**Who needs it, and why**
Film and event crews hire a robot that swings a cinema camera close past people and repeats the move exactly. We want a six-axis camera arm on a wheeled pedestal.

**Camera and motion**
- Payload 10 kg, centred up to 100 mm off the tool flange; 300 N at the flange in hard moves
- Flange reaches 1.3 m from the pan axis and 2.2 m above the floor; pan at least 320°
- Fixed to the floor: 300°/s at pan, shoulder and elbow, 400°/s at the wrist
- Standing free: no tipping at full reach in any direction; flange at 0.5 m/s
- Camera tilts 80° each way at any roll
- Moves repeat within 0.1 mm at the flange

**Transport and site**
- Rolls through an 800 mm doorway; quick dismantling is allowed
- Stands within 1.2 × 1.2 m, on floors 15 mm uneven
- At most 400 kg complete
- Indoors, 5 to 35 °C, with haze fluid and spilled drinks
- No exposed drives, and no cables outside the shoulder and elbow joints
- Holds its pose when power fails; each joint can be freed by hand

**Must fit**
- Tool flange ISO 9409-1-50-7-M6
- Cameras with 3/8-16 threads; 15 mm rods at 60 mm centres
- Our existing controller, in its own case: 560 V servo link and battery-backed 24 V
- Camera supply, trigger and video available near the camera

**Business**
- 60 a year
- Works cost at most €60,000, without controller and camera
- We are a small special-machine builder. Tooling for any one part must stay under €6,000, and two fitters build each arm on a bench

The designer's answer:

**What the load asks of the arm**

The worst pose is the arm level, with 10 kg held 100 mm beyond the flange. I choose two links of 650 mm, a 50 mm shoulder offset and 100 mm from wrist centre to flange: 50 + 650 + 650 + 100 = 1,450 mm of reach. I estimate 26 kg for the upper arm with its drive, 14 for the elbow, 10 for the forearm and 4 for the wrist. With the load, that makes about 500 N m at the shoulder and 140 at the elbow.

A counterweighted jib would relieve the shoulder. But 500 N m balanced at half a metre needs about 100 kg, swinging behind the arm where the crew stands. I keep a plain serial arm and let the gearing carry the weight.

**Joints with the cables inside**

A solid motor and gearbox would push the cables outside each joint, so the first four axes get hollow coaxial modules: sealed reducer, frameless motor, brake and encoder in line. A plastic liner leaves a 21 mm way for the wires.

Pan uses an 8.2 N m motor through 80:1, rated at 495 N m and 1,050 peak. The outstretched arm has about 58 kg m², so the peak gives 1,050 / 58 = 18 rad/s². The shoulder uses the same motor through 100:1: 600 N m rated against 500 needed. With 300 N at the flange it needs about 770, against 1,300 peak. The elbow has 240 N m against 140. Forearm roll has 39 against about 21, with the load 200 mm off its axis, and its reducer's crossed rollers take the forearm's tilt.

For the wrist I first consider two more of the smallest modules. At 5.1 kg each they add some 7.5 kg net, 1.3 m out. That is 95 N m more at the shoulder, which leaves almost nothing of its 600. So two 40 mm servos sit in the forearm and drive through spur and mitre gears in the wrist. Strain wave reducers come last, so the gears' play is divided by 80 at the bend and 50 at the roll. The bend has 27 N m against about 21. The roll has 12, enough for 10 kg carried 120 mm off its axis.

**Links at sixty a year**

Milling the upper arm from solid would start with a block of 876 × 244 × 150 mm, or 87 kg. A die-casting tool is far beyond the limit for one part. The cost aim therefore settles on sand castings in A356, eight in all, with 3 mm of stock on milled faces and sides that lean for draft. Shoulder, upper arm and elbow are open on one side, which holds the core and later lets the motor be reached; a cast cover on a foam gasket closes each. The fork and tilting body have many related bores and little bulk, so they are milled from 6061. Shafts, motor housings and the trunnion are turned. Reducers, motors, brakes, encoders, bearings, wheels and feet are bought.

**A full pan and something to stop it**

On the pan axis, the moving stop with its buffers spans 48° and a lug 12°, so a fixed lug leaves 300° of pan. I let the lug slide 32.5° each way in a steel track, which gives the whole 360°. Soft aluminium buffers crush and are then replaced. I estimate 130 J for a large one. The outstretched arm at 400°/s carries about 1,400 J, so the stops can't catch that: the controller must ramp each axis down before its end.

**Standing up, and getting through a door**

On the deck itself the arm's flange would reach only 1.95 m high. A riser of 8 mm plate, 240 mm square and 473 high, puts the arm's foot at 639 mm and the flange at up to 639 + 410 + 1,400 = 2,449 mm.

Feet on a fixed frame, set as far out as I want them, would make it 992 mm wide. So four milled outriggers come off, each held by a pin and one M12 screw. Without them, and with the arm folded fore and aft, the widest points are a socket corner 307 mm to one side and the arm's cover 367 mm to the other.

The front feet are the weak side, only 214 mm ahead of the pan axis. About them, pedestal, base and shoulder give about 645 N m, and the outstretched arm and load take 380, which leaves about 265. Four 20 kg plates are part of that; without them only some 85 would remain. They lie in two low stacks on pegs. The front stack stands 79 mm ahead of the feet and costs 31 N m there, which I accept to keep both stacks two plates high.

The chassis is a 12 mm laser-cut S235 deck with sawn bars and tubes welded to it: no tooling, and the weight is welcome down there. The front wheels steer by a track rod with a hitch. The arm's seat is faced after the riser is welded.

**Wires**

One plug with 32 contacts brings motor phases, brakes and data. The phases lie at one end of its insert, the 24 V and data at the other, with earth contacts between. Camera supply with trigger, and video, have their own round plugs. One loom runs through pan and shoulder, another through elbow and forearm roll. They meet at seven plug pairs under the upper arm's cover, so either can be changed on its own. Three sockets on the forearm's side serve the camera. From there two conduits cross the wrist outside. The bracket stands 18 mm off the flange and reaches 24 mm aside to give them room.

**Building and servicing it**

The drive modules are built first. On a bench the arm then grows from base to forearm, with the looms threaded through plug by plug. The fork goes on with its motors, and the tilting body slides between its cheeks. The covers close, and the finished arm is hoisted onto the riser and held by four M12 screws.

**Check against the brief**

- Payload: met at rest on every axis. The 300 N at the flange is held within the peak torques, but the arm's own acceleration must still be added. At 3 g with the load's centre 100 mm out, the wrist bend needs 300 × 0.2 = 60 N m plus its own weight, over its peak of 60: missed. It needs a stronger drive, or the buyer's leave to limit such moves, which I don't have yet.
- Reach, height and pan: met, at 1,450 mm, 2,449 mm and 360°.
- Fixed-down speeds: the gearing allows them, at 350°/s or more for the first three axes and 475°/s or more for the wrist. The shoulder's motor then turns at 350 / 6 × 100 = 5,833 rpm, of 6,000, and the wrist bend's at 475 / 6 × 80 × 1.25 = 7,917, of 8,000. But lifting the outstretched arm at 300°/s takes 500 × 5.24 / 0.8 = 3,275 W from the shoulder's 2,500 W motor: its torque at that speed must be checked, or the motor enlarged. The floor anchors are to be tested.
- Standing free: met at rest, with 265 N m in hand. At the shoulder's 25°/s limit the flange moves at 0.61 m/s. I estimate a factor of 1.6 against tipping with all axes moving, still to be tested.
- Tilt: met within the controller's limits of -95° and +105°. The conduits flex tightly at the ends of the roll and are wear parts; their bend radius there must be worked out.
- Repeatability: to be tested, once the reducers' lost motion is known: at 1,450 mm, 0.1 mm is only 0.24 minutes of arc.
- Doorway: met, 674 mm of 800. Footprint: met, 992 × 978 mm of 1,200 each way. Mass: met, about 330 kg of 400.
- Uneven floor: met; each foot screws down 20 mm, for 15.
- Haze and drinks: gaskets and sealed reducers are there, to be tested. The converter's open screw terminals need a cover, and the motors' heat at 35 °C isn't worked out.
- Exposed drives and cables: met; the wrist is the only joint with conduits outside.
- Power failure: holding is met, safe freeing by hand is missed. The shoulder's brake holds 8 × 100 = 800 N m against 500. A selector and button free one brake at a time, but need the controller's 24 V. Held down, the button as drawn lets the outstretched arm fall with those 500 N m behind it. Before I release the arm for building, a timer must lift the shoulder's and elbow's brakes for only a moment at each press, and the drop must be tested. Still to be worked out are the timer's circuit, which the model doesn't have, and a pulse short enough to allow for the time that the brakes take to fall in.
- Interfaces: met by the flange, the camera slide and the rod clamp; the drives run on the 560 V link, and the three camera sockets are on the forearm. Whether the existing controller can safely monitor speeds and ramps is still to be asked.
- Cost: not costed. Sand castings, shared drive pieces and a welded pedestal serve it, and no part that we make needs a die. Quotes for patterns and core boxes, against €6,000 a part, and the two fitters' hours are still to come.

design.py (build123d, millimetres) builds the pieces and their assembly, and ends with product, the parts list, where each made piece names the folder of its shop programs. Its other words: bodies: what moves as one, the first standing still; joins: how the copies of a body hold; joints: a tree, each at 0 in the pose drawn; stops: copies that meet at the end of a range; loops: pins that close a linkage; couples: gears, screws, belts and cables; followers: pushed along until they touch; order: each copy with the way it comes from, and how far; show: about six seconds of the product at work; pushed: stays until it is moved on; yearly: how many are made in a year; spec: the ratings, loads, sizes and flows of such a product; drives: what moves each axis; tools: tool points with their payload; harnesses: wires and cables with their ends, holds and runs, cut to length; tolerances: datums, sizes and fits that matter, by piece. Part 1 of 6:

FILE: design.py
"""Six-axis cinema camera robot on a wheeled, ballasted pedestal."""
import functools
import math
from dataclasses import dataclass, replace
from typing import NamedTuple

from build123d import *


X, Y, Z = Vector(1, 0, 0), Vector(0, 1, 0), Vector(0, 0, 1)
UP = (Align.CENTER, Align.CENTER, Align.MIN)
BOTH = (-1, 1)
PITCH = {2.5: 0.45, 3: 0.5, 4: 0.7, 5: 0.8, 6: 1, 8: 1.25, 10: 1.5, 12: 1.75, 16: 2, 20: 2.5}
CLEAR = {2.5: 2.9, 3: 3.4, 4: 4.5, 5: 5.5, 6: 6.6, 8: 9, 10: 11, 12: 13.5}
HEAD = {2.5: 4.5, 3: 5.5, 4: 7, 5: 8.5, 6: 10, 8: 13, 10: 16, 12: 18}  # ISO 4762
SUNK_HEAD = 2.24  # ISO 10642, in diameters
LEAD_IN = 0.5  # chamfer on seats and spigots
STOCK = 3  # machining stock on castings
LEAN = 0.025  # draft of the links' sides
TIGHT = 0.02  # of a bearing's outer ring in aluminium, N7; each pressed ring stands against a shoulder
SLIP = 0.01  # of the ring that goes on last, H6 or g5, so that no bearing is pressed through its balls
BOND = 0.02  # gap for retaining compound


class Holes(NamedTuple):
    """Like holes. at: their mouths; way: out of the metal; seat: diameter and height of a counterbore above the mouth."""
    at: list
    way: Vector
    d: float
    deep: float
    kind: str = "drill"  # drill, tap or ream
    through: bool = True
    seat: tuple = ()
    fine: float = 0  # pitch of a fine thread
    lead: float = 1  # how much deeper than the reamer the drill goes
    sink: float = 0  # diameter of a 90 degree countersink

    @property
    def pitch(self):
        return self.fine or PITCH[self.d]

    @property
    def pilot(self):
        """Diameter and full depth of the drill that goes first."""
        if self.kind == "tap":
            return round(self.d - self.pitch + 0.01, 1), self.deep + 2.5 * self.pitch
        if self.kind == "ream":
            return round(self.d - (0.2 if self.d <= 13 else 0.5), 1), self.deep + self.lead
        return self.d, self.deep


def passing(at, way, size, deep, sunk=0):
    return Holes(at, way, CLEAR[size], deep, seat=(HEAD[size] + 1, sunk) if sunk else ())


def countersunk(at, way, size, deep):
    return Holes(at, way, CLEAR[size], deep, sink=SUNK_HEAD * size)


def tapped(at, way, size, deep, through=False, **more):
    return Holes(at, way, size, deep, "tap", through, **more)


def reamed(at, way, size, deep, through=False, **more):
    return Holes(at, way, size, deep, "ream", through, **more)


def polar(radius, angle):
    return radius * math.cos(math.radians(angle)), radius * math.sin(math.radians(angle))


def circle_of(count, pcd, z=0, start=0, on=Plane.XY):
    return [on.from_local_coords((*polar(pcd / 2, start + k * 360 / count), z)) for k in range(count)]


def oblong(u0, u1, v0, v1, r, r_front=None):
    """A rounded section as corner circles. Its sides lean in from v = 0, the parting, for draft."""
    q, lean = r_front or r, LEAN
    low, high, low_q, high_q = min(v0 + r, -1), v1 - r, min(v0 + q, -1), v1 - q
    return [(u0 + r - lean * low, low, r), (u1 - q + lean * low_q, low_q, q), (u1 - q, 0, q),
            (u1 - q - lean * high_q, high_q, q), (u0 + r + lean * high, high, r), (u0 + r, 0, r)]


# ---------------------------------------------------------------- axes
FOOT_Z = 639  # the arm's foot over the floor
SHOULDER_HEIGHT, SHOULDER_OFFSET, SIDE_OFFSET = 410, 50, 50
UPPER_ARM, FOREARM, FLANGE_X = 650, 650, 100
POSE = (-35, 37.5, 71, 0, 104, -63)  # from the arm standing straight up
RANGES = ((-180, 180), (-130, 147.5), (-145, 145), (-270, 270), (-115, 140), (-270, 270))  # of the bare arm; the controller narrows them to suit the camera
CAMERA_BEND = (-95, 105)  # axis 5 with this camera, which then clears the forearm by 30 at any roll and balance
SPEEDS = (400, 350, 410, 540, 475, 760)  # degrees a second, with the feet anchored; a key on the controller releases them
# Standing free with 10 kg at full reach, 100 off the flange, the pedestal has 265 N m in hand about its front feet and 460 about its tyres. With all six axes
# at these limits together it keeps a factor of 1.6 on its feet, and if all brakes lock at once it takes up 28% of the energy that would overturn it.
FREE_SPEEDS, FREE_RAMPS = (45, 25, 35, 90, 90, 180), (75, 40, 60, 180, 180, 360)  # degrees a second, and a second squared; safety-monitored

# Link frames: x along the link, y along axis 2
BASE = Pos(0, 0, FOOT_Z)
SHOULDER = BASE * Rot(0, 0, POSE[0]) * Pos(SHOULDER_OFFSET, 0, SHOULDER_HEIGHT)
ARM = SHOULDER * Rot(0, POSE[1] - 90, 0)
ELBOW = ARM * Pos(UPPER_ARM, SIDE_OFFSET, 0) * Rot(0, POSE[2], 0)
FORE = ELBOW * Rot(POSE[3], 0, 0)
WRIST = FORE * Pos(FOREARM, 0, 0)
TILT = WRIST * Rot(0, POSE[4], 0)
ROLL = TILT * Rot(POSE[5], 0, 0) * Plane((0, 0, 0), Z, X).location  # z out of the flange, x along the lens
TOOL = ROLL * Pos(0, 0, FLANGE_X)

# ---------------------------------------------------------------- drive modules of axes 1 to 4
NOSE_D, NOSE_L, JOURNAL_D, SHAFT_BORE, SHAFT_FLAT = 38, 22, 35, 29, 16.5
ROTOR_BEARING = (35, 47, 7)  # 6807
ROTOR_FLOAT = 0.5  # only the reducer locates the rotor along its axis: the 6807 finds its place in a deeper seat, and is bonded there
ROTOR_KEY = (5, 5, 16)  # DIN 6885
LINER_D, LINER_BORE, LINER_COLLAR = 25, 21, 40  # every plug of the looms passes the bore
PILOT_DEPTH, CABLE_HOLE, DOWEL = 2.5, 32, 6
BOARD_D, BOARD_BORE, BOARD_PCD, BOARD_T = 74, 30, 62, 1.6
BOARD_POST, BRIDGE_POST = 15, 25
BUS = ("A", "B", "SCREEN", "GND", "+24V", "BRAKE24", "SHIELD", "RELEASE")  # pins of a joint board's inlet, and of its outlet
WRIST_BUS, SERVO_PINS = (*BUS[:-1], "RELEASE5", "RELEASE6"), ("A", "B", "SCREEN", "GND", "+5V", "FEED{}", "COIL{}")  # of the wrist board
BUS_PLUGS, BRAKE_PLUG, ENCODER_PINS = ((2, -25), (-15.5, -21.5)), (24, -15), (0, 21.5)  # the board's connectors
BRIDGE_R, BRIDGE_W, BRIDGE_T, TIE_R = 31, 11, 2, 40
ENCODER_D, ENCODER_T, ENCODER_EAR, ENCODER_RING = 54, 12, 1.5, (JOURNAL_D, 44, 6)
STATOR_STEP, WINDING_ROOM = 1, 3  # the stator's shoulder; from its end turns to any metal, for 560 V
SOCKET_ANGLE, SOCKET_H, SOCKET_L = 45, 12, 25
EARTH_ANGLE, EARTH_LUG_T = -25, 0.8


@dataclass(frozen=True)
class Drive:
    """One size of module. z = 0 is the seat of the reducer's flange; the output looks up and the motor hangs below."""
    name: str
    flange: tuple  # diameter, thickness
    bolts: tuple  # count, circle, thread, length
    body: tuple  # diameter, depth below the seat
    output: tuple  # diameter, height over the seat
    output_bolts: tuple  # count, circle, thread, length
    floor: float  # wall of the link that is screwed to the output
    motor: tuple  # stator, stack length, air gap diameter, rotor bore
    brake: tuple  # diameter, length, screw length
    case_bolt: int
    reducer: str  # its name as a piece
    ratio: int
    reducer_name: str
    motor_name: str
    brake_name: str
    grams: tuple  # reducer housing, output, input; stator, rotor; brake

    back = property(lambda s: -s.body[1])
    input_end = property(lambda s: s.back - 4)
    rotor_top = property(lambda s: s.input_end - 3 - WINDING_ROOM)
    stack_end = property(lambda s: s.rotor_top - 2 - s.motor[1])
    case_floor = property(lambda s: s.stack_end - 6 - WINDING_ROOM)
    bearing_floor = property(lambda s: s.case_floor - ROTOR_BEARING[2] - ROTOR_FLOAT)
    case_end = property(lambda s: s.case_floor - 11)
    brake_end = property(lambda s: s.case_end - s.brake[1])
    shaft_end = property(lambda s: s.brake_end - 1 - ENCODER_RING[2])
    board_z = property(lambda s: s.brake_end - ENCODER_EAR - BOARD_POST)
    bridge_z = property(lambda s: s.board_z - BOARD_T - BRIDGE_POST)
    liner_end = property(lambda s: s.board_z - 3.5)
    key_z = property(lambda s: s.input_end + NOSE_L / 2)
    case_r = property(lambda s: s.motor[0] / 2 + 5)
    socket_flat = property(lambda s: s.case_r - 1)
    case_pcd = property(lambda s: s.body[0] - 2 * s.case_bolt - 2)
    ceiling = property(lambda s: s.output[1] - PILOT_DEPTH)

    def seat_points(self, on, z=0):
        return circle_of(self.bolts[0], self.bolts[1], z, 180 / self.bolts[0], on)

    def seat_holes(self, on):
        return tapped(self.seat_points(on), on.z_dir, self.bolts[2], self.bolts[3] - self.flange[1] + 2)

    def output_points(self, on, z):
        return circle_of(self.output_bolts[0], self.output_bolts[1], z, 180 / self.output_bolts[0], on)

    def output_holes(self, on):
        return passing(self.output_points(on, self.output[1] + self.floor), on.z_dir, self.output_bolts[2], self.floor, STOCK + 1)

    def dowel_hole(self, on):
        return reamed(circle_of(1, self.output_bolts[1], self.output[1], 0, on), -on.z_dir, DOWEL, 7)


LARGE = Drive("Large", (200, 14), (12, 182, 8, 30), (160, 44), (124, 32), (8, 96, 10, 30), 15, (115, 50, 87, 72), (104, 24, 30), 6, "Large reducer", 80,
              "hollow cycloidal reducer 160, 80 to 1, 495 N m, with preloaded output bearings and seals",
              "frameless servo motor 115 x 50, 8.2 N m at 7.9 A, 6000 rpm, 560 V, 2.5 kW, potted, with socket", "hollow spring-applied brake 8 N m, 24 V 14 W", (9300, 2300, 570, 2150, 620, 1250))
MEDIUM = Drive("Medium", (166, 12), (12, 152, 6, 25), (136, 34), (104, 28), (8, 80, 8, 25), 12, (100, 25, 75, 62), (88, 20, 30), 5, "Medium reducer", 80,
               "hollow cycloidal reducer 136, 80 to 1, 268 N m, with crossed roller bearing and seals",
               "frameless servo motor 100 x 25, 3.8 N m at 3.7 A, 6000 rpm, 560 V, 1.2 kW, potted, with socket", "hollow spring-applied brake 5 N m, 24 V 11 W", (5200, 1320, 440, 900, 280, 700))
SMALL = Drive("Small", (147, 11), (12, 132, 5, 20), (115, 32.5), (97, 25), (12, 72, 5, 16), 7, (70, 18, 51, 40), (72, 14, 20), 4, "Small reducer", 50,
              "hollow strain wave reducer 32, 50 to 1, 76 N m, with seals, a crossed roller bearing for 580 N m of tilt, and six access holes in its flange",
              "frameless servo motor 70 x 18, 1.25 N m at 1.2 A, 6000 rpm, 560 V, 500 W, potted, with socket", "hollow spring-applied brake 1.5 N m, 24 V 7 W", (3060, 900, 400, 330, 110, 300))
LIFTING = replace(LARGE, reducer="Shoulder reducer", ratio=100, reducer_name="hollow cycloidal reducer 160, 100 to 1, 600 N m, with taper roller bearings and seals")  # axis 2

# Each module's seat in the link that holds it, and the same plane in the link that it turns
SEAT_1, SEAT_Y, SEAT_4, SEAT_TURN = 245, 190, 64.5, 120
IN_BASE, ON_SHOULDER = Plane((0, 0, SEAT_1), -X, Z), Plane((-SHOULDER_OFFSET, 0, SEAT_1 - SHOULDER_HEIGHT), X, Z)
IN_SHOULDER, ON_ARM = Plane((0, SEAT_Y, 0), X.rotate(Axis.Y, SEAT_TURN), Y), Plane((0, SEAT_Y, 0), X, Y)
IN_ARM, ON_ELBOW = Plane((UPPER_ARM, SEAT_Y, 0), -X, -Y), Plane((0, SEAT_Y - SIDE_OFFSET, 0), X, -Y)
IN_ELBOW = ON_FOREARM = Plane((SEAT_4, 0, 0), Y, X)

# ---------------------------------------------------------------- end stops of axes 1 to 3, in the gap over each reducer's flange
# A steel dog is let into the moving link, with a soft aluminium buffer screwed on at each end, and meets a lug under the reducer's screws. Axis 1 makes a whole
# turn, so its lug slides aside in a track. Upset by 40%, a large buffer takes 130 J at 22 kN and a medium one 80 J at 17 kN; it is then replaced.
# The controller's safety monitor holds each axis to a ramp that ends at its free-standing speed. From there axis 1 or 2 brings 85 J at most,
# even if its motor runs away until the monitor cuts it at the buffer.
STOPPED = {1: LARGE, 2: LIFTING, 3: MEDIUM}
OVERTRAVEL, DOG_HALF, BUFFER_ARC, SLIDER_HALF, EAR_ARC = 2.5, 11, 13, 6, 6  # degrees
DOG_GAP, DOG_W, DOG_H, DOG_TENON, DOG_PLAY, DOG_GRIP = 3, {1: 17, 2: 17, 3: 13}, 6, 8, 0.05, 8
TENON_H = DOG_TENON - 0.3  # short of its pocket's floor, so that the dog seats on the link's face alone
BUFFERS_AT, SUNK_SCREW = [side * (DOG_HALF + BUFFER_ARC / 2) for side in BOTH], (3, 12)
STOP_BLOCK_AT = {1: 0, 2: 15, 3: 90}
STOP_SCREWS_AT = {1: (-75, -45, 45, 75), 2: (-30, 0, 30), 3: (-15, 15)}
DOG_AT = {**STOP_BLOCK_AT, 2: STOP_BLOCK_AT[2] + SEAT_TURN - 90 - sum(RANGES[1]) / 2}
DOG_SEATS = {axis: Plane(on.location * Pos(0, 0, STOPPED[axis].ceiling) * Rot(0, 0, DOG_AT[axis])) for axis, on in enumerate((ON_SHOULDER, ON_ARM, ON_ELBOW), 1)}
LOW_HEAD = {6: 4, 8: 5}  # DIN 7984
TRACK_R, SLIDER_W, SLIDER_CORNER, SLIDER_PLAY = 104, 14, 3.2, 0.15
SLIDER_TRAVEL = DOG_HALF + BUFFER_ARC + SLIDER_HALF + OVERTRAVEL


def dog_radius(axis):
    return STOPPED[axis].body[0] / 2 + DOG_GAP + DOG_W[axis] / 2


def dog_thread(axis):
    on = DOG_SEATS[axis]
    return tapped([on.from_local_coords((dog_radius(axis), 0, DOG_TENON))], -on.z_dir, 5, 12, axis != 2)


def buffer_threads(axis):
    on = DOG_SEATS[axis]
    return tapped([on.from_local_coords(polar(dog_radius(axis), angle)) for angle in BUFFERS_AT], -on.z_dir, SUNK_SCREW[0], SUNK_SCREW[1] - DOG_H + 1)


# ---------------------------------------------------------------- base
BASE_R, BASE_TOP_R, BASE_H, BASE_NECK_R, BASE_WALL = 118, 114, 213, 104, 11
FOOT_H = 38
FOOT_OUTLINE = [(-110, -104, 16), (0, 0, 122), (128, -52, 24), (128, 52, 24), (0, 0, 122), (-110, 104, 16)]
GUSSET_Y, GUSSET_TOP = 62, 90
FOOT_BOLTS = [(x, side * y) for x, y in ((-105, 99), (133, 24)) for side in BOTH]
FOOT_DOWELS = [(-80, side * 104) for side in BOTH]  # tight in the riser; the foot slips over one with a hole and over the other with a slot
FOOT_DOWEL_FIT, FOOT_SLOT_L, FOOT_DOWEL_DEPTH = 8.03, 10, 9.5
PLATE_FROM, PLATE_ARC, PLATE_H, PLATE_Z, RIVET = -109, 28, 30, {"Serial plate": 41, "Rating plate": 76}, (2, 5)
PANEL = Plane((-110, 0, 116), Z, -X)  # connector plate: x up
PANEL_SIZE, PANEL_T, PANEL_WINDOW, PANEL_WALL = (144, 122), 6, (120, 96, 9), 22
MAIN_AT, AUX_AT, VIDEO_AT = -36, 48, 14  # sockets along the plate
MAIN_CUTOUT, MAIN_FLANGE, MAIN_FIXING = (35, 82), (43, 113, 4.5), (32, 103)  # heavy-duty connectors of size 16B
MAIN_ROWS, MAIN_PITCH = (9, 7, 7, 9), 6.5  # contacts of their insert 32 EE, numbered row by row
SOCKET_THREAD, VIDEO_THREAD, SELECTOR_THREAD = 12, 9.525, 10
SELECTOR_AT, BUTTON_AT, PLATE_EARTH, SCREEN_EARTH, STRAP_EARTH = (38, 30), (38, -30), (4, -32), (0, 24), (-65, -12)
PANEL_SCREWS = [(u, v) for u in (-64, 0, 64) for v in (-54.5, 54.5)]
MAIN_SCREWS = [(MAIN_AT + u * MAIN_FIXING[0] / 2, v * MAIN_FIXING[1] / 2) for u in BOTH for v in BOTH]
BASE_HOLES = dict(
    seat=LARGE.seat_holes(IN_BASE),
    foot=Holes([(x, y, FOOT_H - 15) for x, y in FOOT_BOLTS], Z, CLEAR[12], FOOT_H - 15, seat=(20, 16)),
    dowel=reamed([(*FOOT_DOWELS[0], 0)], -Z, FOOT_DOWEL_FIT, FOOT_DOWEL_DEPTH),
    panel=tapped([PANEL.from_local_coords(p) for p in PANEL_SCREWS], -X, 4, 11))

# ---------------------------------------------------------------- shoulder
SHOULDER_ROWS = [  # y, then the corner circles (x, z, r)
    (-138, [(-106, -78, 12), (56, -68, 20), (64, 22, 18), (-66, 30, 12), (-113, -48, 12)]),
    (-135, [(-109, -81, 14), (53, -63, 31), (63, 22, 25), (-67, 32, 15), (-116, -47, 14)]),
    (-128, [(-110, -83, 15), (50, -58, 41), (61, 20, 32), (-67, 34, 17), (-117, -47, 15)]),
    (-55, [(-108, -84, 22), (20, -16, 94), (32, 6, 80), (-56, 52, 30), (-110, -38, 26)]),
    (0, [(-88, -68, 50), (1, -1, 121), (20, 10, 100), (-45, 49, 58), (-93, -20, 47)]),
    (60, [(-50, -38, 82), (1, -1, 119), (6, 16, 110), (-11, 30, 95.5), (-45, -9, 84)]),
    *((y, [(x, z, r) for x, z in ((-1, -1), (1.3, -1), (0.8, 1), (-0.6, 1), (-1, 0.3))]) for y, r in ((150, 117), (180, 116.3), (209, 115.5), (216, 112.5), (220, 108)))]
SHOULDER_END, SHOULDER_RECESS, SHOULDER_WALL, COVER_WALL = 217, 204, 8, 5
NECK_R, NECK_BORE, NECK_Z = 120, 216, BASE_H + 2 - SHOULDER_HEIGHT
SHOULDER_SLANT = 36
SHOULDER_SEAM = Plane((0, -124, -90), X, Z.rotate(Axis.X, SHOULDER_SLANT))
SHOULDER_SCREWS = {(-110, 3): 225, (72, 15): -45, (108, 193): 10, (58, 318): 50, (-71, 302): 145, (-126, 150): 180}  # place: the way its recess opens
GASKET_T, SEAM_GAP = 1.5, 1  # a steel washer round each screw carries the cover, and leaves the foam squeezed by a third
SEAM_WASHER, PANEL_WASHER = (5.3, 10, SEAM_GAP), (4.1, 8, SEAM_GAP)
COVER_GRIP, BOSS_D, RECESS_D = 9, 25, 17
LAMP_AT, LAMP_HOLE = (12, 66, 122), 22.5
NECK_CEILING = ON_SHOULDER.origin.Z + LARGE.output[1] - PILOT_DEPTH


def seam_threads(seam, points):
    return tapped([seam.from_local_coords(p) for p in points], seam.z_dir, 5, 12)


def seam_holes(seam, points):
    return Holes([seam.from_local_coords((*p, SEAM_GAP + COVER_GRIP)) for p in points], seam.z_dir, CLEAR[5], COVER_GRIP)


SHOULDER_HOLES = dict(seat=LARGE.seat_holes(IN_SHOULDER), output=LARGE.output_holes(ON_SHOULDER), dowel=LARGE.dowel_hole(ON_SHOULDER),
                      seam=seam_threads(SHOULDER_SEAM, SHOULDER_SCREWS), stop=dog_thread(1), buffers=buffer_threads(1))
DRAIN_HOLES = [tapped([Vector(0, 200, 0) + way * 118], way, 8, 17, True) for way in (X.rotate(Axis.Y, -8), X.rotate(Axis.Y, 22))]  # plugged ports, to purge the casting with dry air

# ---------------------------------------------------------------- upper arm
ARM_ROWS = [(222, 92, 80), (245, 117, 99), (272, 118, 100), (276, 121, 103), (280, 122, 104), (284, 121, 103), (288, 119, 101), (321, 118, 100), (335, 106, 90)]  # y, radius at each end
ARM_PARTING, ARM_BACK, ARM_WALL = 280, 340, 8
ARM_FACE = SEAT_Y + LARGE.output[1] - PILOT_DEPTH
ARM_HUB_R, ARM_BOSS_R = 116, 83
ARM_WINDOWS, ARM_WINDOW_R = ((0, 150), (490, UPPER_ARM)), 58
ARM_RIBS = (240, 400)
CLIP_POSTS, CLIP_Y, CLIP_REACH = (140, 480), 290, 14
# The two looms meet at a bracket of plug pairs, behind a hatch between the ribs
HATCH, HATCH_X, HATCH_ROOF = (100, 88, 20), sum(ARM_RIBS) / 2, 12
PLUG_BRACKET, PLUG_BRACKET_T, PLUG_BRACKET_SCREWS = (32, 78, 44), 2, [(-24, side * 20) for side in BOTH]  # foot, width, height
ON_POSTS = Plane((HATCH_X, CLIP_Y, 0), X, Y)
PLUG_PAIRS = {"power3": ("Mini-Fit 2x2", (27, 18), (12, 12)), "power4": ("Micro-Fit 2x2", (9, 18), (9, 9)),  # housing; place and size of its cut-out
              "power5": ("Micro-Fit 2x2", (-9, 18), (9, 9)), "power6": ("Micro-Fit 2x2", (-27, 18), (9, 9)),
              "bus": ("Micro-Fit 2x4", (23, 34), (15, 9)), "video": ("push-pull 2", (1, 34), (13, 13)), "user": ("Micro-Fit 2x5", (-23, 34), (18, 9))}
LID_R, LID_RIM, LID_H = 78, 7, 26
LID_SCREWS = [(x, side * 69) for x in (0, 160, 325, 490, UPPER_ARM) for side in BOTH] + [(-69, 0), (UPPER_ARM + 69, 0)]
ARM_SEAM = Plane((0, ARM_BACK, 0), X, Y)
ARM_HOLES = dict(seat=MEDIUM.seat_holes(IN_ARM), output=LARGE.output_holes(ON_ARM), dowel=LARGE.dowel_hole(ON_ARM), stop=dog_thread(2), buffers=buffer_threads(2),
                 lid=tapped([ARM_SEAM.from_local_coords(p) for p in LID_SCREWS], Y, 5, 11),
                 clips=tapped([(x, CLIP_Y, CLIP_REACH) for x in CLIP_POSTS], Y, 5, 11, seat=(30, STOCK + 1)),
                 bracket=tapped([ON_POSTS.from_local_coords(p) for p in PLUG_BRACKET_SCREWS], Y, 5, 11, seat=(30, STOCK + 1)))
LID_HOLES = passing([(*p, LID_RIM - 1.5) for p in LID_SCREWS], Z, 5, LID_RIM - 1.5, 2.5)

# ---------------------------------------------------------------- elbow
ELBOW_ROWS = [(-85, oblong(-102, -18, -72, 62, 12)), (-76, oblong(-110, 10, -84, 76, 15, 24)),
              (-45, oblong(-112, 66, -90, 87, 18, 50)), (72, oblong(-96, 96, -96, 96, 93)), (165, oblong(-96, 96, -96, 96, 94))]
ELBOW_END, ELBOW_BORE, ELBOW_FACED, ELBOW_WALL, NOSE_R = 162, 174, 171, 7, 80
ELBOW_MOUTH_D, ELBOW_MOUTH_L = 178, 25  # milled, so that it turns clear of the upper arm's cast boss
NOSE_END, NOSE_INSIDE, SEAT_BOSS_R, SEAT_RELIEF = 58, 44, 72.5, 10  # the seat of axis 4 is a boss that stands into the forearm
SEAT_WALL = SEAT_4 - NOSE_INSIDE
ELBOW_SLANT = 38
ELBOW_SEAM = Plane((14, -76, 0), Z, (-X).rotate(Axis.Z, ELBOW_SLANT))
ELBOW_SCREWS = {(-78, 26): 185, (73, 26): -10, (58, 149): 50, (-58, 149): 130}
ELBOW_CEILING = ON_ELBOW.origin.Y - MEDIUM.output[1] + PILOT_DEPTH
ADAPTER_D, ADAPTER_PCD, ADAPTER_SUNK, ACCESS_D = 150, SMALL.bolts[1], 5.5, 10
STAY_R, STAY_L, STAY_W, STAY_T, STAY_FOOT = 26, 259, 40, 4, 52  # holds the harness clear of axis 4 and carries the wrist board
STAY_SCREWS = [(46, side * 9) for side in BOTH]
ADAPTER_TOP = SMALL.output[1] + SMALL.floor + ADAPTER_SUNK
WRIST_BOARD, WRIST_BOARD_Z, WRIST_BOARD_POST = (76, 58), 155, 8
WRIST_BOARD_HOLES = [(x, side * 15) for x in (-33, 17) for side in BOTH]
WRIST_SOCKETS = {"J1": (-18, 5), "J5": (1.5, 4), "J6": (19.5, 4)}  # across the board's front edge, and pins a row
WRIST_PEGS = [(WRIST_BOARD[0] / 2 - 4.6, y + side * (1.5 * row - 3.65)) for y, row in WRIST_SOCKETS.values() for side in BOTH]
ON_STAY = Plane((STAY_R + STAY_T, 0, WRIST_BOARD_Z), Z, X)
ELBOW_HOLES = dict(seat=SMALL.seat_holes(IN_ELBOW), output=MEDIUM.output_holes(ON_ELBOW), dowel=MEDIUM.dowel_hole(ON_ELBOW),
                   seam=seam_threads(ELBOW_SEAM, ELBOW_SCREWS), stop=dog_thread(3), buffers=buffer_threads(3),
                   access=Holes(circle_of(6, ADAPTER_PCD, 0, 30, IN_ELBOW), X, ACCESS_D, SEAT_WALL + 1))  # for the forearm's screws

# ---------------------------------------------------------------- forearm
WRIST_BACK = -74  # the wrist's rear face, from its centre
FOREARM_START, FOREARM_END, FOREARM_WALL = NOSE_END + 2, FOREARM + WRIST_BACK, 6
END_HALF, END_LOW, END_HIGH, END_R = 54, -20, 64, 9
TAPER_X, WAIST_X, WAIST_HALF = 112, 460, 58
FOREARM_ROWS = [(FOREARM_START - STOCK, oblong(-NOSE_R, NOSE_R, -NOSE_R, NOSE_R, NOSE_R - 1)), (TAPER_X, oblong(-NOSE_R, NOSE_R, -NOSE_R, NOSE_R, NOSE_R - 1)),
                (WAIST_X, oblong(-WAIST_HALF, WAIST_HALF, -46, 74, 20)), (FOREARM_END + STOCK, oblong(-END_HALF - 1, END_HALF + 1, END_LOW, END_HIGH, END_R))]
MOUTH, MOUTH_Z, MOUTH_R = (98, 58), 19.5, 7  # opening for the wrist motors
END_RELIEF_W, END_RELIEF_L = 40, 5  # the lower lip is milled flush with the fork where the wrist's nose swings past it
WRIST_SCREWS = [(side * 24, z) for z in (-14, 56) for side in BOTH]
TRAY_Z, TRAY_T, TRAY_PADS = -80, 4, (200, 322)
SIDE_TAPER = (NOSE_R - WAIST_HALF) / (WAIST_X - TAPER_X)
TRIGGER_THREAD, SPOT_DEPTH = 8, 1


def side_thread(x, z, size, pitch, spot):
    """Through the forearm's wall, on a spot face."""
    half = NOSE_R - SIDE_TAPER * (x - TAPER_X) - LEAN * abs(z)
    return tapped([(x, round(SPOT_DEPTH - half, 1), z)], -Y, size, FOREARM_WALL, True, fine=pitch, seat=(spot, 3))


SIDE_HOLES = dict(supply=side_thread(331, -9, SOCKET_THREAD, 1, 20), video=side_thread(356, -2, VIDEO_THREAD, 0.794, 15),
                  trigger=side_thread(354, 27, TRIGGER_THREAD, 1, 14), cleat=side_thread(330, 24, 4, 0, 10))
FOREARM_HOLES = dict(root=tapped(circle_of(6, ADAPTER_PCD, ADAPTER_TOP, 30, ON_FOREARM), -X, 5, 12),
                     wrist=tapped([(FOREARM_END, y, z) for y, z in WRIST_SCREWS], X, 5, 12),
                     tray=tapped([(x, side * 14, TRAY_Z) for x in TRAY_PADS for side in BOTH], -Z, 5, 8),
                     drain=tapped([(FOREARM_END - 25, 0, -25)], -Z, 4, 7, True, seat=(8, 3)))

# ---------------------------------------------------------------- wrist, about its centre
# Each motor drives a spur pair, a shaft in its cheek and a mitre pair; axis 6 has a second mitre pair at the centre. These carry 1.2 N m at most.
# The strain wave reducers come last, and divide the gears' play down to 0.6 minutes of arc on axis 5 and 1.4 on axis 6.
CHEEK_R, CHEEK_IN, CHEEK_OUT, FORK_ROOT, CAP_OUT = 45, 33, 50, -62, 60
FORK_FILLET, FORK_RELIEF = 5.5, 64  # the reliefs let the nose swing to the ends of its range
SHAFT_Y, CHAMBER_D, GEAR_ROOM = (CHEEK_IN + CHEEK_OUT) / 2, 36, 30
SPUR_MODULE, PINION_TEETH, GEAR_TEETH, SPUR_W, SPUR_BACKLASH, GEAR_BORE = 0.5, 32, 40, 7, 0.04, 7
SERVO_Y, SERVO_SIZE, SERVO_L, SERVO_FLANGE = 27.5, 40, 128, 5
SERVO_PILOT, SERVO_PCD, SERVO_SHAFT = (30, 2.7), 46, (8, 25)
SERVO_SCREW, SHIM_T = polar(SERVO_PCD / 2, 45)[0], 0.5
SERVO_Z = math.sqrt((SPUR_MODULE * (PINION_TEETH + GEAR_TEETH) / 2) ** 2 - (SHAFT_Y - SERVO_Y) ** 2)
MITRE_MODULE, MITRE_TEETH, MITRE_BORE, MITRE_BACKLASH = 1, 20, 6, 0.03
MITRE_TOE, MITRE_BACK, MITRE_END, MITRE_SPACER = 7.5, 11.5, 16.5, (6.1, 8, 3)  # from the apex; the spacer is picked to set the mesh
TRUNNION_BEARING, MITRE_BEARING, SHAFT_BEARING, TAIL_BEARING = (35, 47, 7), (12, 21, 5), (6, 13, 5), (5, 11, 5)
SHAFT_SEAT, SHAFT_WAY = MITRE_END + MITRE_SPACER[2], 11  # from the apex to the bearing behind a mitre gear; the hole in its shoulder
SPUR_FROM, SPUR_FLOOR, TAIL_SEAT, MOTOR_PLATE_T = WRIST_BACK + 1, WRIST_BACK + 9, WRIST_BACK - TAIL_BEARING[2], 17
SERVO_KEY, GEAR_KEY = (3, 3, 14), (2, 2, 6)  # DIN 6885
BODY_FLAT, BODY_SIDE, BODY_NECK, BODY_END, NOSE_DIA = 14, CHEEK_IN - 0.5, CHEEK_R + 1, 56, 62  # the bend reducer fills the room from the flat to its cheek
BEND_PILOT, BEND_RING, BEND_PCD, BEND_INPUT, CHEEK_SHAFT_D = 48, 74, 82, (20, 29.5), 8
ROLL_PILOT, ROLL_PCD, ROLL_INPUT, ROLL_FRONT, ROLL_OUTPUT = (46, 2.5), 55, (57, 66), 83, (40, 86)
GENERATOR_HUB = (8.8, 1)  # each wave generator stands on it against its bearing; a shoulder (bend) or a circlip (roll) takes the thrust the other way
CIRCLIP, CIRCLIP_GROOVE, CIRCLIP_EDGE, CIRCLIP_WAY = (0.7, 1.3, 2.7), (5.7, 0.8), 1.5, 14  # DIN 471 6 x 0.7: thickness, width, lugs
TRUNNION_FLOAT, CROSS_PLAY = 0.5, 0.2  # only the bend reducer's bearing locates the tilting body along its axis
BOSS_END, NOSE_SEAT, CARRIER_TOP, TRUNNION_D, CHEEK_PCD = BODY_FLAT + TAIL_BEARING[2], 48, 18, 72, 62
TRUNNION_SEAT = CARRIER_TOP + TRUNNION_BEARING[2]
FLANGE_D, FLANGE_PCD, FLANGE_RECESS, FLANGE_T, RECESS_DEPTH = 63, 50, 31.5, 16, 6  # ISO 9409-1-50-7-M6
PLATE_SCREWS = [(side * y, z) for y, z in ((11, 8), (14, 38)) for side in BOTH]
PLATE_DOWELS = [(side * 30, 40) for side in BOTH]
CAP_ANGLE = 42
CAP_SCREWS = [polar(side * 38, CAP_ANGLE) for side in BOTH]
CHEEKS = {side: Plane((0, 0, 0), X, Y * side) for side in BOTH}
CHEEK_GRIP, CHEEK_DOWELS_AT = 12.5, 128
CHEEK_HOLES = dict(screws=tapped(circle_of(6, CHEEK_PCD, CHEEK_IN, 30), Z, 4, 9),  # in what each cheek holds: the bend reducer, or the trunnion
                   dowels=reamed(circle_of(2, CHEEK_PCD, CHEEK_IN, CHEEK_DOWELS_AT), Z, 5, 5, lead=0.5))
TIE_POST, POST_ANGLE, POST_LEAN = (8, 60, 6, 11), 68, 25  # a shoulder screw under one cheek, to which the conduits are strapped
POST_SEAT = Plane(Rot(0, POST_ANGLE, 0) * Pos(CHEEK_R - 2, -SHAFT_Y - 1, 0) * Rot(0, 0, -POST_LEAN) * Plane.YZ.location)
TIE_SLOPE, TIE_SLANT, TIE_PLACES = 45, 70, (-27, -13)  # the conduits leave downward and outward, side by side behind the post
WRIST_TIE = Plane(Pos(POST_SEAT.offset(TIE_POST[1] - 6).origin) * Rot(0, 0, -TIE_SLANT) * Rot(0, TIE_SLOPE, 0) * Plane.YZ.location)
FORK_HOLES = dict(
    forearm=Holes([(WRIST_BACK + 6, y, z) for y, z in WRIST_SCREWS], X, CLEAR[5], 6, seat=(10, 9)),
    plate=passing([(WRIST_BACK + 7.5, y, z) for y, z in PLATE_SCREWS], X, 4, 7.5, 7),
    shafts=Holes([(SPUR_FLOOR, side * SHAFT_Y, 0) for side in BOTH], -X, SHAFT_WAY, -MITRE_END - SPUR_FLOOR),
    bearings=Holes([(SPUR_FLOOR, side * SHAFT_Y, 0) for side in BOTH], -X, SHAFT_BEARING[1] + SLIP, -SHAFT_SEAT - SPUR_FLOOR),
    dowels=reamed([(WRIST_BACK, y, z) for y, z in PLATE_DOWELS], -X, 4, 5.5),
    post=tapped([POST_SEAT.origin], POST_SEAT.z_dir, TIE_POST[2], TIE_POST[3] + 2, seat=(9, 6)),
    **{f"screws {side}": passing([on.from_local_coords(p + Z * CHEEK_GRIP) for p in CHEEK_HOLES["screws"].at], on.z_dir, 4, CHEEK_GRIP, CHEEK_OUT - CHEEK_IN - CHEEK_GRIP) for side, on in CHEEKS.items()},
    **{f"dowels {side}": reamed([on.from_local_coords((p.X, p.Y, CHEEK_OUT)) for p in CHEEK_HOLES["dowels"].at], on.z_dir, 5, CHEEK_OUT - CHEEK_IN, True) for side, on in CHEEKS.items()},
    **{f"cap {side}": tapped([(x, side * CHEEK_OUT, z) for x, z in CAP_SCREWS], Y * side, 3, 7) for side in BOTH},
    **{f"plug {side}": tapped([(WRIST_BACK + 5, side * END_HALF, 13)], Y * side, 5, 17, True) for side in BOTH})
SERVO_FACE = WRIST_BACK - MOTOR_PLATE_T
MOTOR_PLATE_HOLES = dict(
    fork=tapped([(WRIST_BACK, y, z) for y, z in PLATE_SCREWS], X, 4, 10),
    dowels=reamed([(WRIST_BACK, y, z) for y, z in PLATE_DOWELS], X, 4, 5),
    shafts=Holes([(WRIST_BACK, side * SERVO_Y, SERVO_Z) for side in BOTH], X, 12, MOTOR_PLATE_T),
    servos=tapped([(SERVO_FACE, side * (SERVO_Y + k * SERVO_SCREW), SERVO_Z + k * SERVO_SCREW) for side in BOTH for k in BOTH], -X, 4, 9))
NOSE_FLOOR = BODY_END - ROLL_PILOT[1]
RETAINER_D, RETAINER_SCREWS = 36, [(0, side * 13) for side in BOTH]
BODY_HOLES = dict(bend=tapped(circle_of(8, BEND_PCD, BODY_FLAT, 22.5, CHEEKS[-1]), -Y, 3, 8),
                  roll=tapped(circle_of(8, ROLL_PCD, BODY_END, 22.5, Plane.YZ), X, 3, 7),
                  retainer=tapped([(NOSE_FLOOR, *p) for p in RETAINER_SCREWS], X, SUNK_SCREW[0], 11),
                  shaft=Holes([(NOSE_FLOOR, 0, 0)], X, SHAFT_WAY, NOSE_FLOOR - MITRE_END),
                  bearings=Holes([(NOSE_FLOOR, 0, 0)], X, SHAFT_BEARING[1] + BOND, NOSE_FLOOR - SHAFT_SEAT))

# ---------------------------------------------------------------- camera package, from the flange side of its bracket's plate
BRACKET_NECK, BRACKET_CRANK = 18, 24  # the bracket stands off the flange and reaches aside, which leaves room for the conduits under the forearm
MOUNT = TOOL * Pos(0, BRACKET_CRANK, BRACKET_NECK)
ON_FLANGE = Plane((0, -BRACKET_CRANK, -BRACKET_NECK), X, Z)
BRACKET, SLIDE, SLIDE_X = (FLANGE_D, 70, 12), (116, 70, 10), 2
PLATE_CORNER, SPIGOT, SLOT_WIDTHS, BRACKET_GRIP = 8, (FLANGE_RECESS - 0.03, 3), (10, 17), 16
SLIDE_TOP = BRACKET[2] + SLIDE[2]
DOVETAIL_HALF, DOVETAIL_H, DOVETAIL_ANGLE, LIP_H = 25, 5, 60, 4.5  # the slide is balanced in place, and clamped by a jaw at the side
JAW_GAP, JAW_HEEL, JAW_SCREWS = 0.5, 2, [(side * 18, 7.5) for side in BOTH]
CAMERA, CAMERA_X, CAMERA_CHAMFER = (100, 92, 100), -12, 9
CAMERA_SCREWS, CAMERA_THREAD, CAMERA_SCREW_L = (-28, 12), 9.525, 16  # 3/8-16 x 5/8
ROD_D, ROD_SPACING, ROD_L, ROD_Z = 15, 60, 110, SLIDE_TOP + 10  # 15 mm rods at 60 mm centres
LENS_Z, LENS_D, LENS_L, LENS_RINGS = SLIDE_TOP + 56, 72, 112, (48, 78)  # iris and focus
CLAMP, CLAMP_X = (20, 100, 20), 49
BATTERY, BATTERY_Y, BATTERY_Z = (52, 60, 42), 27, SLIDE_TOP + 46  # width, height, depth; two side by side
BRACKET_HOLES = dict(flange=passing(circle_of(4, FLANGE_PCD, BRACKET_GRIP, 45, ON_FLANGE), Z, 6, BRACKET_GRIP, BRACKET_NECK + BRACKET[2] + LIP_H - BRACKET_GRIP),
                     dowel=reamed(circle_of(1, FLANGE_PCD, 0, 0, ON_FLANGE), -Z, DOWEL, 11),
                     jaw=tapped([(x, DOVETAIL_HALF - JAW_GAP, z) for x, z in JAW_SCREWS], Y, 5, 11.5))
JAW_HOLES = passing([(x, BRACKET[1] / 2, z) for x, z in JAW_SCREWS], Y, 5, BRACKET[1] / 2 - DOVETAIL_HALF)
BALANCE = CLAMP_X - HEAD[5] / 2 - BRACKET[0] / 2  # each way, until a screw's head meets the bracket
SLIDE_HOLES = dict(stop=tapped([(-CLAMP_X, 14, BRACKET[2])], -Z, 5, SLIDE[2], True),
                   clamp=passing([(CLAMP_X, side * 12, BRACKET[2]) for side in BOTH], -Z, 5, SLIDE[2]))
CLAMP_HOLES = dict(slide=tapped([(CLAMP_X, side * 12, SLIDE_TOP) for side in BOTH], -Z, 5, 12),
                   rods=reamed([(CLAMP_X + CLAMP[0] / 2, side * ROD_SPACING / 2, ROD_Z) for side in BOTH], X, ROD_D, CLAMP[0], True),
                   **{f"lock {side}": tapped([(CLAMP_X, side * CLAMP[1] / 2, ROD_Z)], Y * side, 5, 14, True) for side in BOTH})

# ---------------------------------------------------------------- accessories under the forearm
TRAY_OUTLINE = [(186, -26), (214, -26), (214, -72), (270, -72), (270, -52), (314, -52), (314, -26), (334, -26), (334, 26), (298, 26), (298, 44), (186, 44)]
BOX_X, BOX_SIZE, BOX_FACE = 242, (54, 44, 32), -82  # junction box: length, height, depth
BOX_SCREWS = [(u * 21, v * 16) for u in BOTH for v in BOTH]
TRAY_UNDER = TRAY_Z - TRAY_T
CONVERTER_X, CONVERTER_Y, CONVERTER_H = (210, 290), (-28, 44), 34
# An open cage: two rods stand forward from a hanger, and carry the lens driver and an end frame that guards its plug
CAGE_ROD, CAGE_SPACING, CAGE = (8, 112), 44, Plane((298, -28, TRAY_UNDER - 11), Y, X)
FRAME_T, FRAME_W, FRAME_H, FRAME_DROP, END_FRAME_AT = 8, 66, 22, 36, 92
DRIVER_AT, DRIVER, DRIVER_DROP, DRIVER_CLAMP = 12, (56, 26, 38), 19, 32  # along the rods; width, height, length; its middle under the rods
TRAY_SCREWS = dict(box=[(BOX_X + side * 10, -64) for side in BOTH], converter=[(220, 34), (280, 34)],
                   hanger=[(CAGE.origin.X + FRAME_T / 2, CAGE.origin.Y + side * 11) for side in BOTH])

# ---------------------------------------------------------------- riser
RISER_X, RISER_W, RISER_WALL, PLATE_T = -20, 240, 8, 12
DECK_Z = 142
RISER_Z = DECK_Z + PLATE_T
RISER_H = FOOT_Z - PLATE_T - RISER_Z
RIB_W = 34
WALL_SCREW, WALL_SCREW_COUNT, WALL_SCREW_PITCH = (3, 16), 8, 58  # down each corner; they hold the walls square for welding
WINDOW = [(50, 18), (86, 18), (86, 130), (58, 160), (18, 160), (18, 50)]  # mirrored about the rib and the middle bar
WINDOW_Z = 236
RISER_BOLTS = [(x, side * 146) for x in (-112, -40, 40, 112) for side in BOTH]
GUIDE_Z, GUIDE_EYE = 530, 18  # guide for the thin leads, on the rear rib
RELIEF_Z = 274  # the main cable is tied to a second one on the far rib, so that a tug doesn't reach its plug

# ---------------------------------------------------------------- chassis, about its own middle
CHASSIS = Pos(-78, 0, 0)
WHEELBASE, BEAM, BEAM_L = 704, 40, 470
DECK_UNDER = DECK_Z - PLATE_T
AXLE_Z = DECK_UNDER - BEAM / 2
TYRE_D, RIM_D, TYRE_W = 220, 176, 46
WHEEL_BEARING = (20, 42, 12)  # 6004
KINGPIN, KINGPIN_SCREW, KINGPIN_BUSH = (384, 217), (16, 50, 12, 18), (16, 18, 12, 24)  # the front wheels trail their kingpins
STEERING_BEAM_L, STEERING_ARM, STEERING_T, LINK_SCREW, LINK_SHIM = 381, 55, 8, (10, 10, 8, 13), (10.1, 16, 1.5)
KNUCKLE_W, KNUCKLE_H, KNUCKLE_STEP = BEAM_L - 2 * KINGPIN[1], 37.7, (20, -4)
HITCH_REACH, HITCH_W = 30, 44
OUTRIGGER_AT, OUTRIGGER_ANGLE, OUTRIGGER_REACH = (186, 276), 34, 190
HOUSING_W, HOUSING_BACK, HOUSING_FRONT, HOUSING_LOW, HOUSING_TOP, HOUSING_WALL = 79.5, -50, 10, 40, 158, 12
OUTRIGGER_W, OUTRIGGER_BACK, OUTRIGGER_LOW, OUTRIGGER_TOP, OUTRIGGER_TOE = 56, -44, 54, HOUSING_TOP, 124
OUTRIGGER_SLOPE = (34, 66)  # where the top falls to the toe
PIN_AT, PIN_D, PIN_GRIP = (-9, 108), 12, 80
STRUT, STRUT_L, RAIL, RAIL_Y, TUBE_WALL = (50, 70), 90, (30, 50), 263, 4

BALLAST_AT, BALLAST_R, BALLAST_T = ((-243, -56), (371, 0)), 150, 44
PEG_D, PEG_H, PEG_SEAT, PEG_SCREW = 50, 70, 29, (10, 40)
BALLAST_BUSH = (PEG_D + 1, 62, BALLAST_T)
CRADLE_AT = (3, -221)
OUTRIGGERS = [Pos(sx * OUTRIGGER_AT[0], sy * OUTRIGGER_AT[1]) * Rot(0, 0, sy * (90 - sx * OUTRIGGER_ANGLE)) for sy in BOTH for sx in BOTH]


# ================================================================ features that many pieces share
def outline(points, on=Plane.XY, radius=0):
    face = Face(Wire.make_polygon([Vector(*p) for p in points]))
    return on * (face.fillet_2d(radius, face.vertices()) if radius else face)


def pad(width, height, radius, on=Plane.XY, at=(0, 0)):
    return outline([(at[0] + u * width / 2, at[1] + v * height / 2) for u, v in ((-1, -1), (1, -1), (1, 1), (-1, 1))], on, radius)


def bevelled(points):
    """Corners (r, z, c) are chamfered by c."""
    out = []
    for k, p in enumerate(points):
        if len(p) == 2:
            out.append(p)
            continue
        for q in (points[k - 1], points[(k + 1) % len(points)]):
            step = p[2] / math.dist(p[:2], q[:2])
            out.append((p[0] + (q[0] - p[0]) * step, p[1] + (q[1] - p[1]) * step))
    return out


def turned(points, on=Plane.XY, mode=Mode.ADD):
    """Revolves a half section (r, z) about the normal of a plane."""
    revolve(on * outline(bevelled(points), Plane.XZ), Axis(on.origin, on.z_dir), mode=mode)


def disc(d, z0, z1, on=Plane.XY, at=(0, 0), mode=Mode.ADD):
    with Locations(on.location * Pos(*at, min(z0, z1))):
        Cylinder(d / 2, abs(z1 - z0), align=UP, mode=mode)


def bore(d, z0, z1, on=Plane.XY, at=(0, 0)):
    disc(d, z0, z1, on, at, Mode.SUBTRACT)


def seat(d, mouth, floor, on=Plane.XY, at=(0, 0)):
    """A fitting bore with its lead-in."""
    inward = math.copysign(LEAD_IN, floor - mouth)
    turned([(0, mouth), (d / 2 + LEAD_IN, mouth), (d / 2, mouth + inward), (d / 2, floor), (0, floor)], Plane(on.location * Pos(*at)), Mode.SUBTRACT)


def block(x0, x1, y0, y1, z0, z1, mode=Mode.ADD):
    with Locations(((x0 + x1) / 2, (y0 + y1) / 2, (z0 + z1) / 2)):
        Box(abs(x1 - x0), abs(y1 - y0), abs(z1 - z0), mode=mode)


def drill(*patterns):
    for holes in patterns:
        r, (pilot, reach) = holes.d / 2, holes.pilot
        top = [(0, holes.seat[1]), (holes.seat[0] / 2, holes.seat[1]), (holes.seat[0] / 2, 0)] if holes.seat else [(0, 0)]
        end = [(0, -holes.deep)] if holes.through else [(pilot / 2, -holes.deep), (pilot / 2, -reach), (0, -reach - 0.3 * pilot)]
        mouth = [(holes.sink / 2, 0), (r, r - holes.sink / 2)] if holes.sink else [(r, 0)]
        cutter = Solid.revolve(outline(list(dict.fromkeys([*top, *mouth, (r, -holes.deep), *end])), Plane.XZ), 360, Axis.Z)
        add([Plane(p, z_dir=holes.way) * cutter for p in holes.at], mode=Mode.SUBTRACT)


def hull(circles, on=Plane.XY, inset=0):
    """The face stretched round circles (u, v, r), listed anticlockwise."""
    rounds = [(Vector(u, v), r - inset) for u, v, r in circles]
    normals = [math.atan2((b - a).Y, (b - a).X) - math.acos((ra - rb) / (b - a).length) for (a, ra), (b, rb) in zip(rounds, rounds[1:] + rounds[:1])]

    def rim(k, angle):
        centre, radius = rounds[k % len(rounds)]
        return centre + Vector(math.cos(angle), math.sin(angle)) * radius

    edges = []
    for k, angle in enumerate(normals):
        arc = (angle - normals[k - 1]) % math.tau
        edges += [Edge.make_three_point_arc(rim(k, angle - arc), rim(k, angle - arc / 2), rim(k, angle)), Edge.make_line(rim(k, angle), rim(k + 1, angle))]
    return on * Face(Wire(edges))


def flowing(sections):
    """Lofts an arc through each three sections."""
    for k in range(0, len(sections) - 1, 2):
        loft(sections[k:k + 3])


def blend(body, radius, *near):
    """Fillets the edge next to each point, and on along the edges that continue it."""
    for place in near:
        fillet(min(body.edges(), key=lambda edge: edge.distance_to(place)), radius)


def at_x(x):
    return Plane.YZ.offset(x)


def at_y(y):
    return Plane.XZ.offset(-y)


def at_z(z):
    return Plane.XY.offset(z)


ALONG_Y = Plane((0, 0, 0), X, Y)


def keyseat_floor(key, radius, z):
    return hull([(0, z + side * (key[2] - key[0]) / 2, key[0] / 2) for side in BOTH], at_x(radius - 0.6 * key[1]))


def keyseat(key, radius, z):
    """The pocket of a parallel key on the +x side of a shaft."""
    extrude(keyseat_floor(key, radius, z), key[1], dir=X, mode=Mode.SUBTRACT)


def keyway_top(key, radius):
    return radius + 0.4 * key[1] + 0.2


def keyway(key, radius, z0, z1):
    block(0, keyway_top(key, radius), -key[0] / 2, key[0] / 2, z0, z1, Mode.SUBTRACT)


def flank(module, teeth, backlash):
    """Radius and half angle of an involute tooth, from root to tip."""
    pressure, pitch_r = math.radians(20), module * teeth / 2
    involute = lambda angle: math.tan(angle) - angle
    radii = [pitch_r + module * (0.45 * k - 1.25) for k in range(6)]
    return [(r, (math.pi / teeth - backlash / pitch_r) / 2 + involute(pressure) - involute(math.acos(min(1, pitch_r * math.cos(pressure) / r)))) for r in radii]


def gear_face(module, teeth, backlash):
    side, edges = flank(module, teeth, backlash), []
    side[0] = (side[0][0], side[0][1] + 0.2 * module / side[0][0])  # the hob's root fillet
    flanks = [[Vector(*polar(r, k * 360 / teeth + way * math.degrees(half))) for r, half in side[::-way]] for k in range(teeth) for way in BOTH]
    for points, following in zip(flanks, flanks[1:] + flanks[:1]):
        edges += [Edge.make_spline(points), Edge.make_line(points[-1], following[0])]
    return Face(Wire(edges))


# ================================================================ castings: the outside, the cored room, then the machining
@functools.cache
def base_outside():
    with BuildPart() as body:
        turned([(0, -STOCK), (BASE_R, -STOCK), (BASE_TOP_R, BASE_H, 2), (BASE_NECK_R, BASE_H, 2), (BASE_NECK_R - 1, SEAT_1 + STOCK), (0, SEAT_1 + STOCK)])
        loft([hull(FOOT_OUTLINE, at_z(z), inset) for z, inset in ((-STOCK, 0), (FOOT_H - 2, 1), (FOOT_H, 3))], ruled=True)
        loft([pad(60, 138, 10, at_z(1), (-89, 0)), pad(52, 130, 8, at_z(194), (-87, 0))])  # boss of the connector plate
        for side in BOTH:  # gussets of the front lug
            loft([pad(80, 18, 4, at_z(FOOT_H - 3), (104, side * GUSSET_Y)), pad(34, 14, 4, at_z(GUSSET_TOP), (86, side * GUSSET_Y))])
    return body.part


@functools.cache
def base_room():
    inner, throat = BASE_R - BASE_WALL, LARGE.body[0] / 2 - STOCK
    with BuildPart() as room:
        turned([(0, -STOCK - 1), (inner, -STOCK - 1), (inner - 4, BASE_H - 14), (throat, BASE_H + 8), (throat, SEAT_1 + STOCK + 1), (0, SEAT_1 + STOCK + 1)])
        block(-BASE_R, PANEL.origin.X + 14, -BASE_R, BASE_R, -10, BASE_H, Mode.SUBTRACT)
    return room.part


def panel_seat():
    return pad(PANEL_SIZE[0] + 2, PANEL_SIZE[1] + 2, 9, PANEL)


def foot_slot():
    x, y = FOOT_DOWELS[1]
    return hull([(x, y + side * (FOOT_SLOT_L - FOOT_DOWEL_FIT) / 2, FOOT_DOWEL_FIT / 2 + 0.01) for side in BOTH], at_z(FOOT_DOWEL_DEPTH))


def base_radius(z):
    return BASE_R + (BASE_TOP_R - BASE_R) * (z + STOCK) / (BASE_H + STOCK)


def rivet_holes(z, start=PLATE_FROM, d=RIVET[0]):
    """At both ends of a plate, from its face."""
    ways, middle = [X.rotate(Axis.Z, start + angle) for angle in (2, PLATE_ARC - 2)], z + PLATE_H / 2
    return [Holes([way * (base_radius(middle) + 0.85) + Z * middle], way, d, RIVET[1] + 1, through=False) for way in ways]


RIVET_HOLES = [holes for z in PLATE_Z.values() for holes in rivet_holes(z)]


def make_base():
    with BuildPart() as base:
        add(base_outside())
        add(base_room(), mode=Mode.SUBTRACT)
        disc(400, 0, SEAT_1, mode=Mode.INTERSECT)
        seat(LARGE.body[0], SEAT_1, BASE_H)
        extrude(panel_seat(), 12, dir=-X, mode=Mode.SUBTRACT)
        extrude(pad(*PANEL_WINDOW, PANEL), PANEL_WALL, dir=X, mode=Mode.SUBTRACT)
        extrude(foot_slot(), FOOT_DOWEL_DEPTH, dir=-Z, mode=Mode.SUBTRACT)
        drill(*BASE_HOLES.values(), *RIVET_HOLES)
    return base.part


def make_connector_plate():
    with BuildPart() as plate:
        extrude(pad(*PANEL_SIZE, 8), PANEL_T)
        extrude(pad(*MAIN_CUTOUT, 2, at=(MAIN_AT, 0)), PANEL_T, mode=Mode.SUBTRACT)
        bore(VIDEO_THREAD + 0.2, 0, PANEL_T, at=(VIDEO_AT, 0))
        bore(SELECTOR_THREAD + 0.2, 0, PANEL_T, at=SELECTOR_AT)
        bore(SOCKET_THREAD + 0.2, 0, PANEL_T, at=BUTTON_AT)
        drill(*PANEL_HOLES.values())
    return plate.part


PANEL_HOLES = dict(base=passing([(*p, PANEL_T) for p in PANEL_SCREWS], Z, 4, PANEL_T),
                   main=tapped([(*p, PANEL_T) for p in MAIN_SCREWS], Z, 4, PANEL_T, True),
                   aux=tapped([(AUX_AT, 0, PANEL_T)], Z, SOCKET_THREAD, PANEL_T, True, fine=1),
                   earth=tapped([(*PLATE_EARTH, 0)], -Z, 4, PANEL_T, True),
                   screens=tapped([(*SCREEN_EARTH, 0)], -Z, 4, PANEL_T, True),
                   strap=tapped([(*STRAP_EARTH, PANEL_T)], Z, 4, PANEL_T, True))


def screw_slots(on, screws, width):
    """From each of a cover's screws outward."""
    return [hull([(0, 0, width / 2), (24, 0, width / 2)], Plane(on.location * Pos(*at) * Rot(0, 0, angle))) for at, angle in screws.items()]


def cut_slots(seam, screws, width, z0, z1):
    """Cut from a core they leave the screws' bosses; cut from a cover, the recesses for the heads."""
    extrude(Sketch(screw_slots(seam.offset(z0), screws, width)), z1 - z0, dir=seam.z_dir, mode=Mode.SUBTRACT)


@functools.cache
def shoulder_skin():
    with BuildPart() as body:
        flowing([hull(circles, at_y(y)) for y, circles in SHOULDER_ROWS])
    return body.part


NECK = Plane((-SHOULDER_OFFSET, 0, 0), Y, Z)


@functools.cache
def shoulder_outside():
    with BuildPart() as body:
        add(shoulder_skin())
        turned([(0, NECK_Z - STOCK), (NECK_R, NECK_Z - STOCK), (NECK_R, -97), (70, -74), (0, -74)], NECK)
    return body.part


@functools.cache
def shoulder_room():
    floor = NECK_CEILING + PILOT_DEPTH + LARGE.floor + 2
    with BuildPart() as room:
        flowing([hull(circles, at_y(min(y, SEAT_Y - 24)), SHOULDER_WALL) for y, circles in SHOULDER_ROWS[2:8]])
        turned([(0, floor), (NECK_R - 16, floor), (NECK_R - 12, -103), (66, -82), (0, -82)], NECK)
        cut_slots(SHOULDER_SEAM, SHOULDER_SCREWS, BOSS_D, -18, 10)
        disc(LARGE.body[0] - 2 * STOCK, 150, SEAT_Y + 10, ALONG_Y)
        disc(SHOULDER_RECESS - 2 * STOCK, SEAT_Y + STOCK, SHOULDER_END + STOCK + 1, ALONG_Y)
        disc(NECK_BORE, NECK_Z - STOCK - 1, NECK_CEILING - STOCK, NECK)
        disc(CABLE_HOLE - 2 * STOCK, NECK_CEILING - 10, floor + 1, NECK)
    return room.part
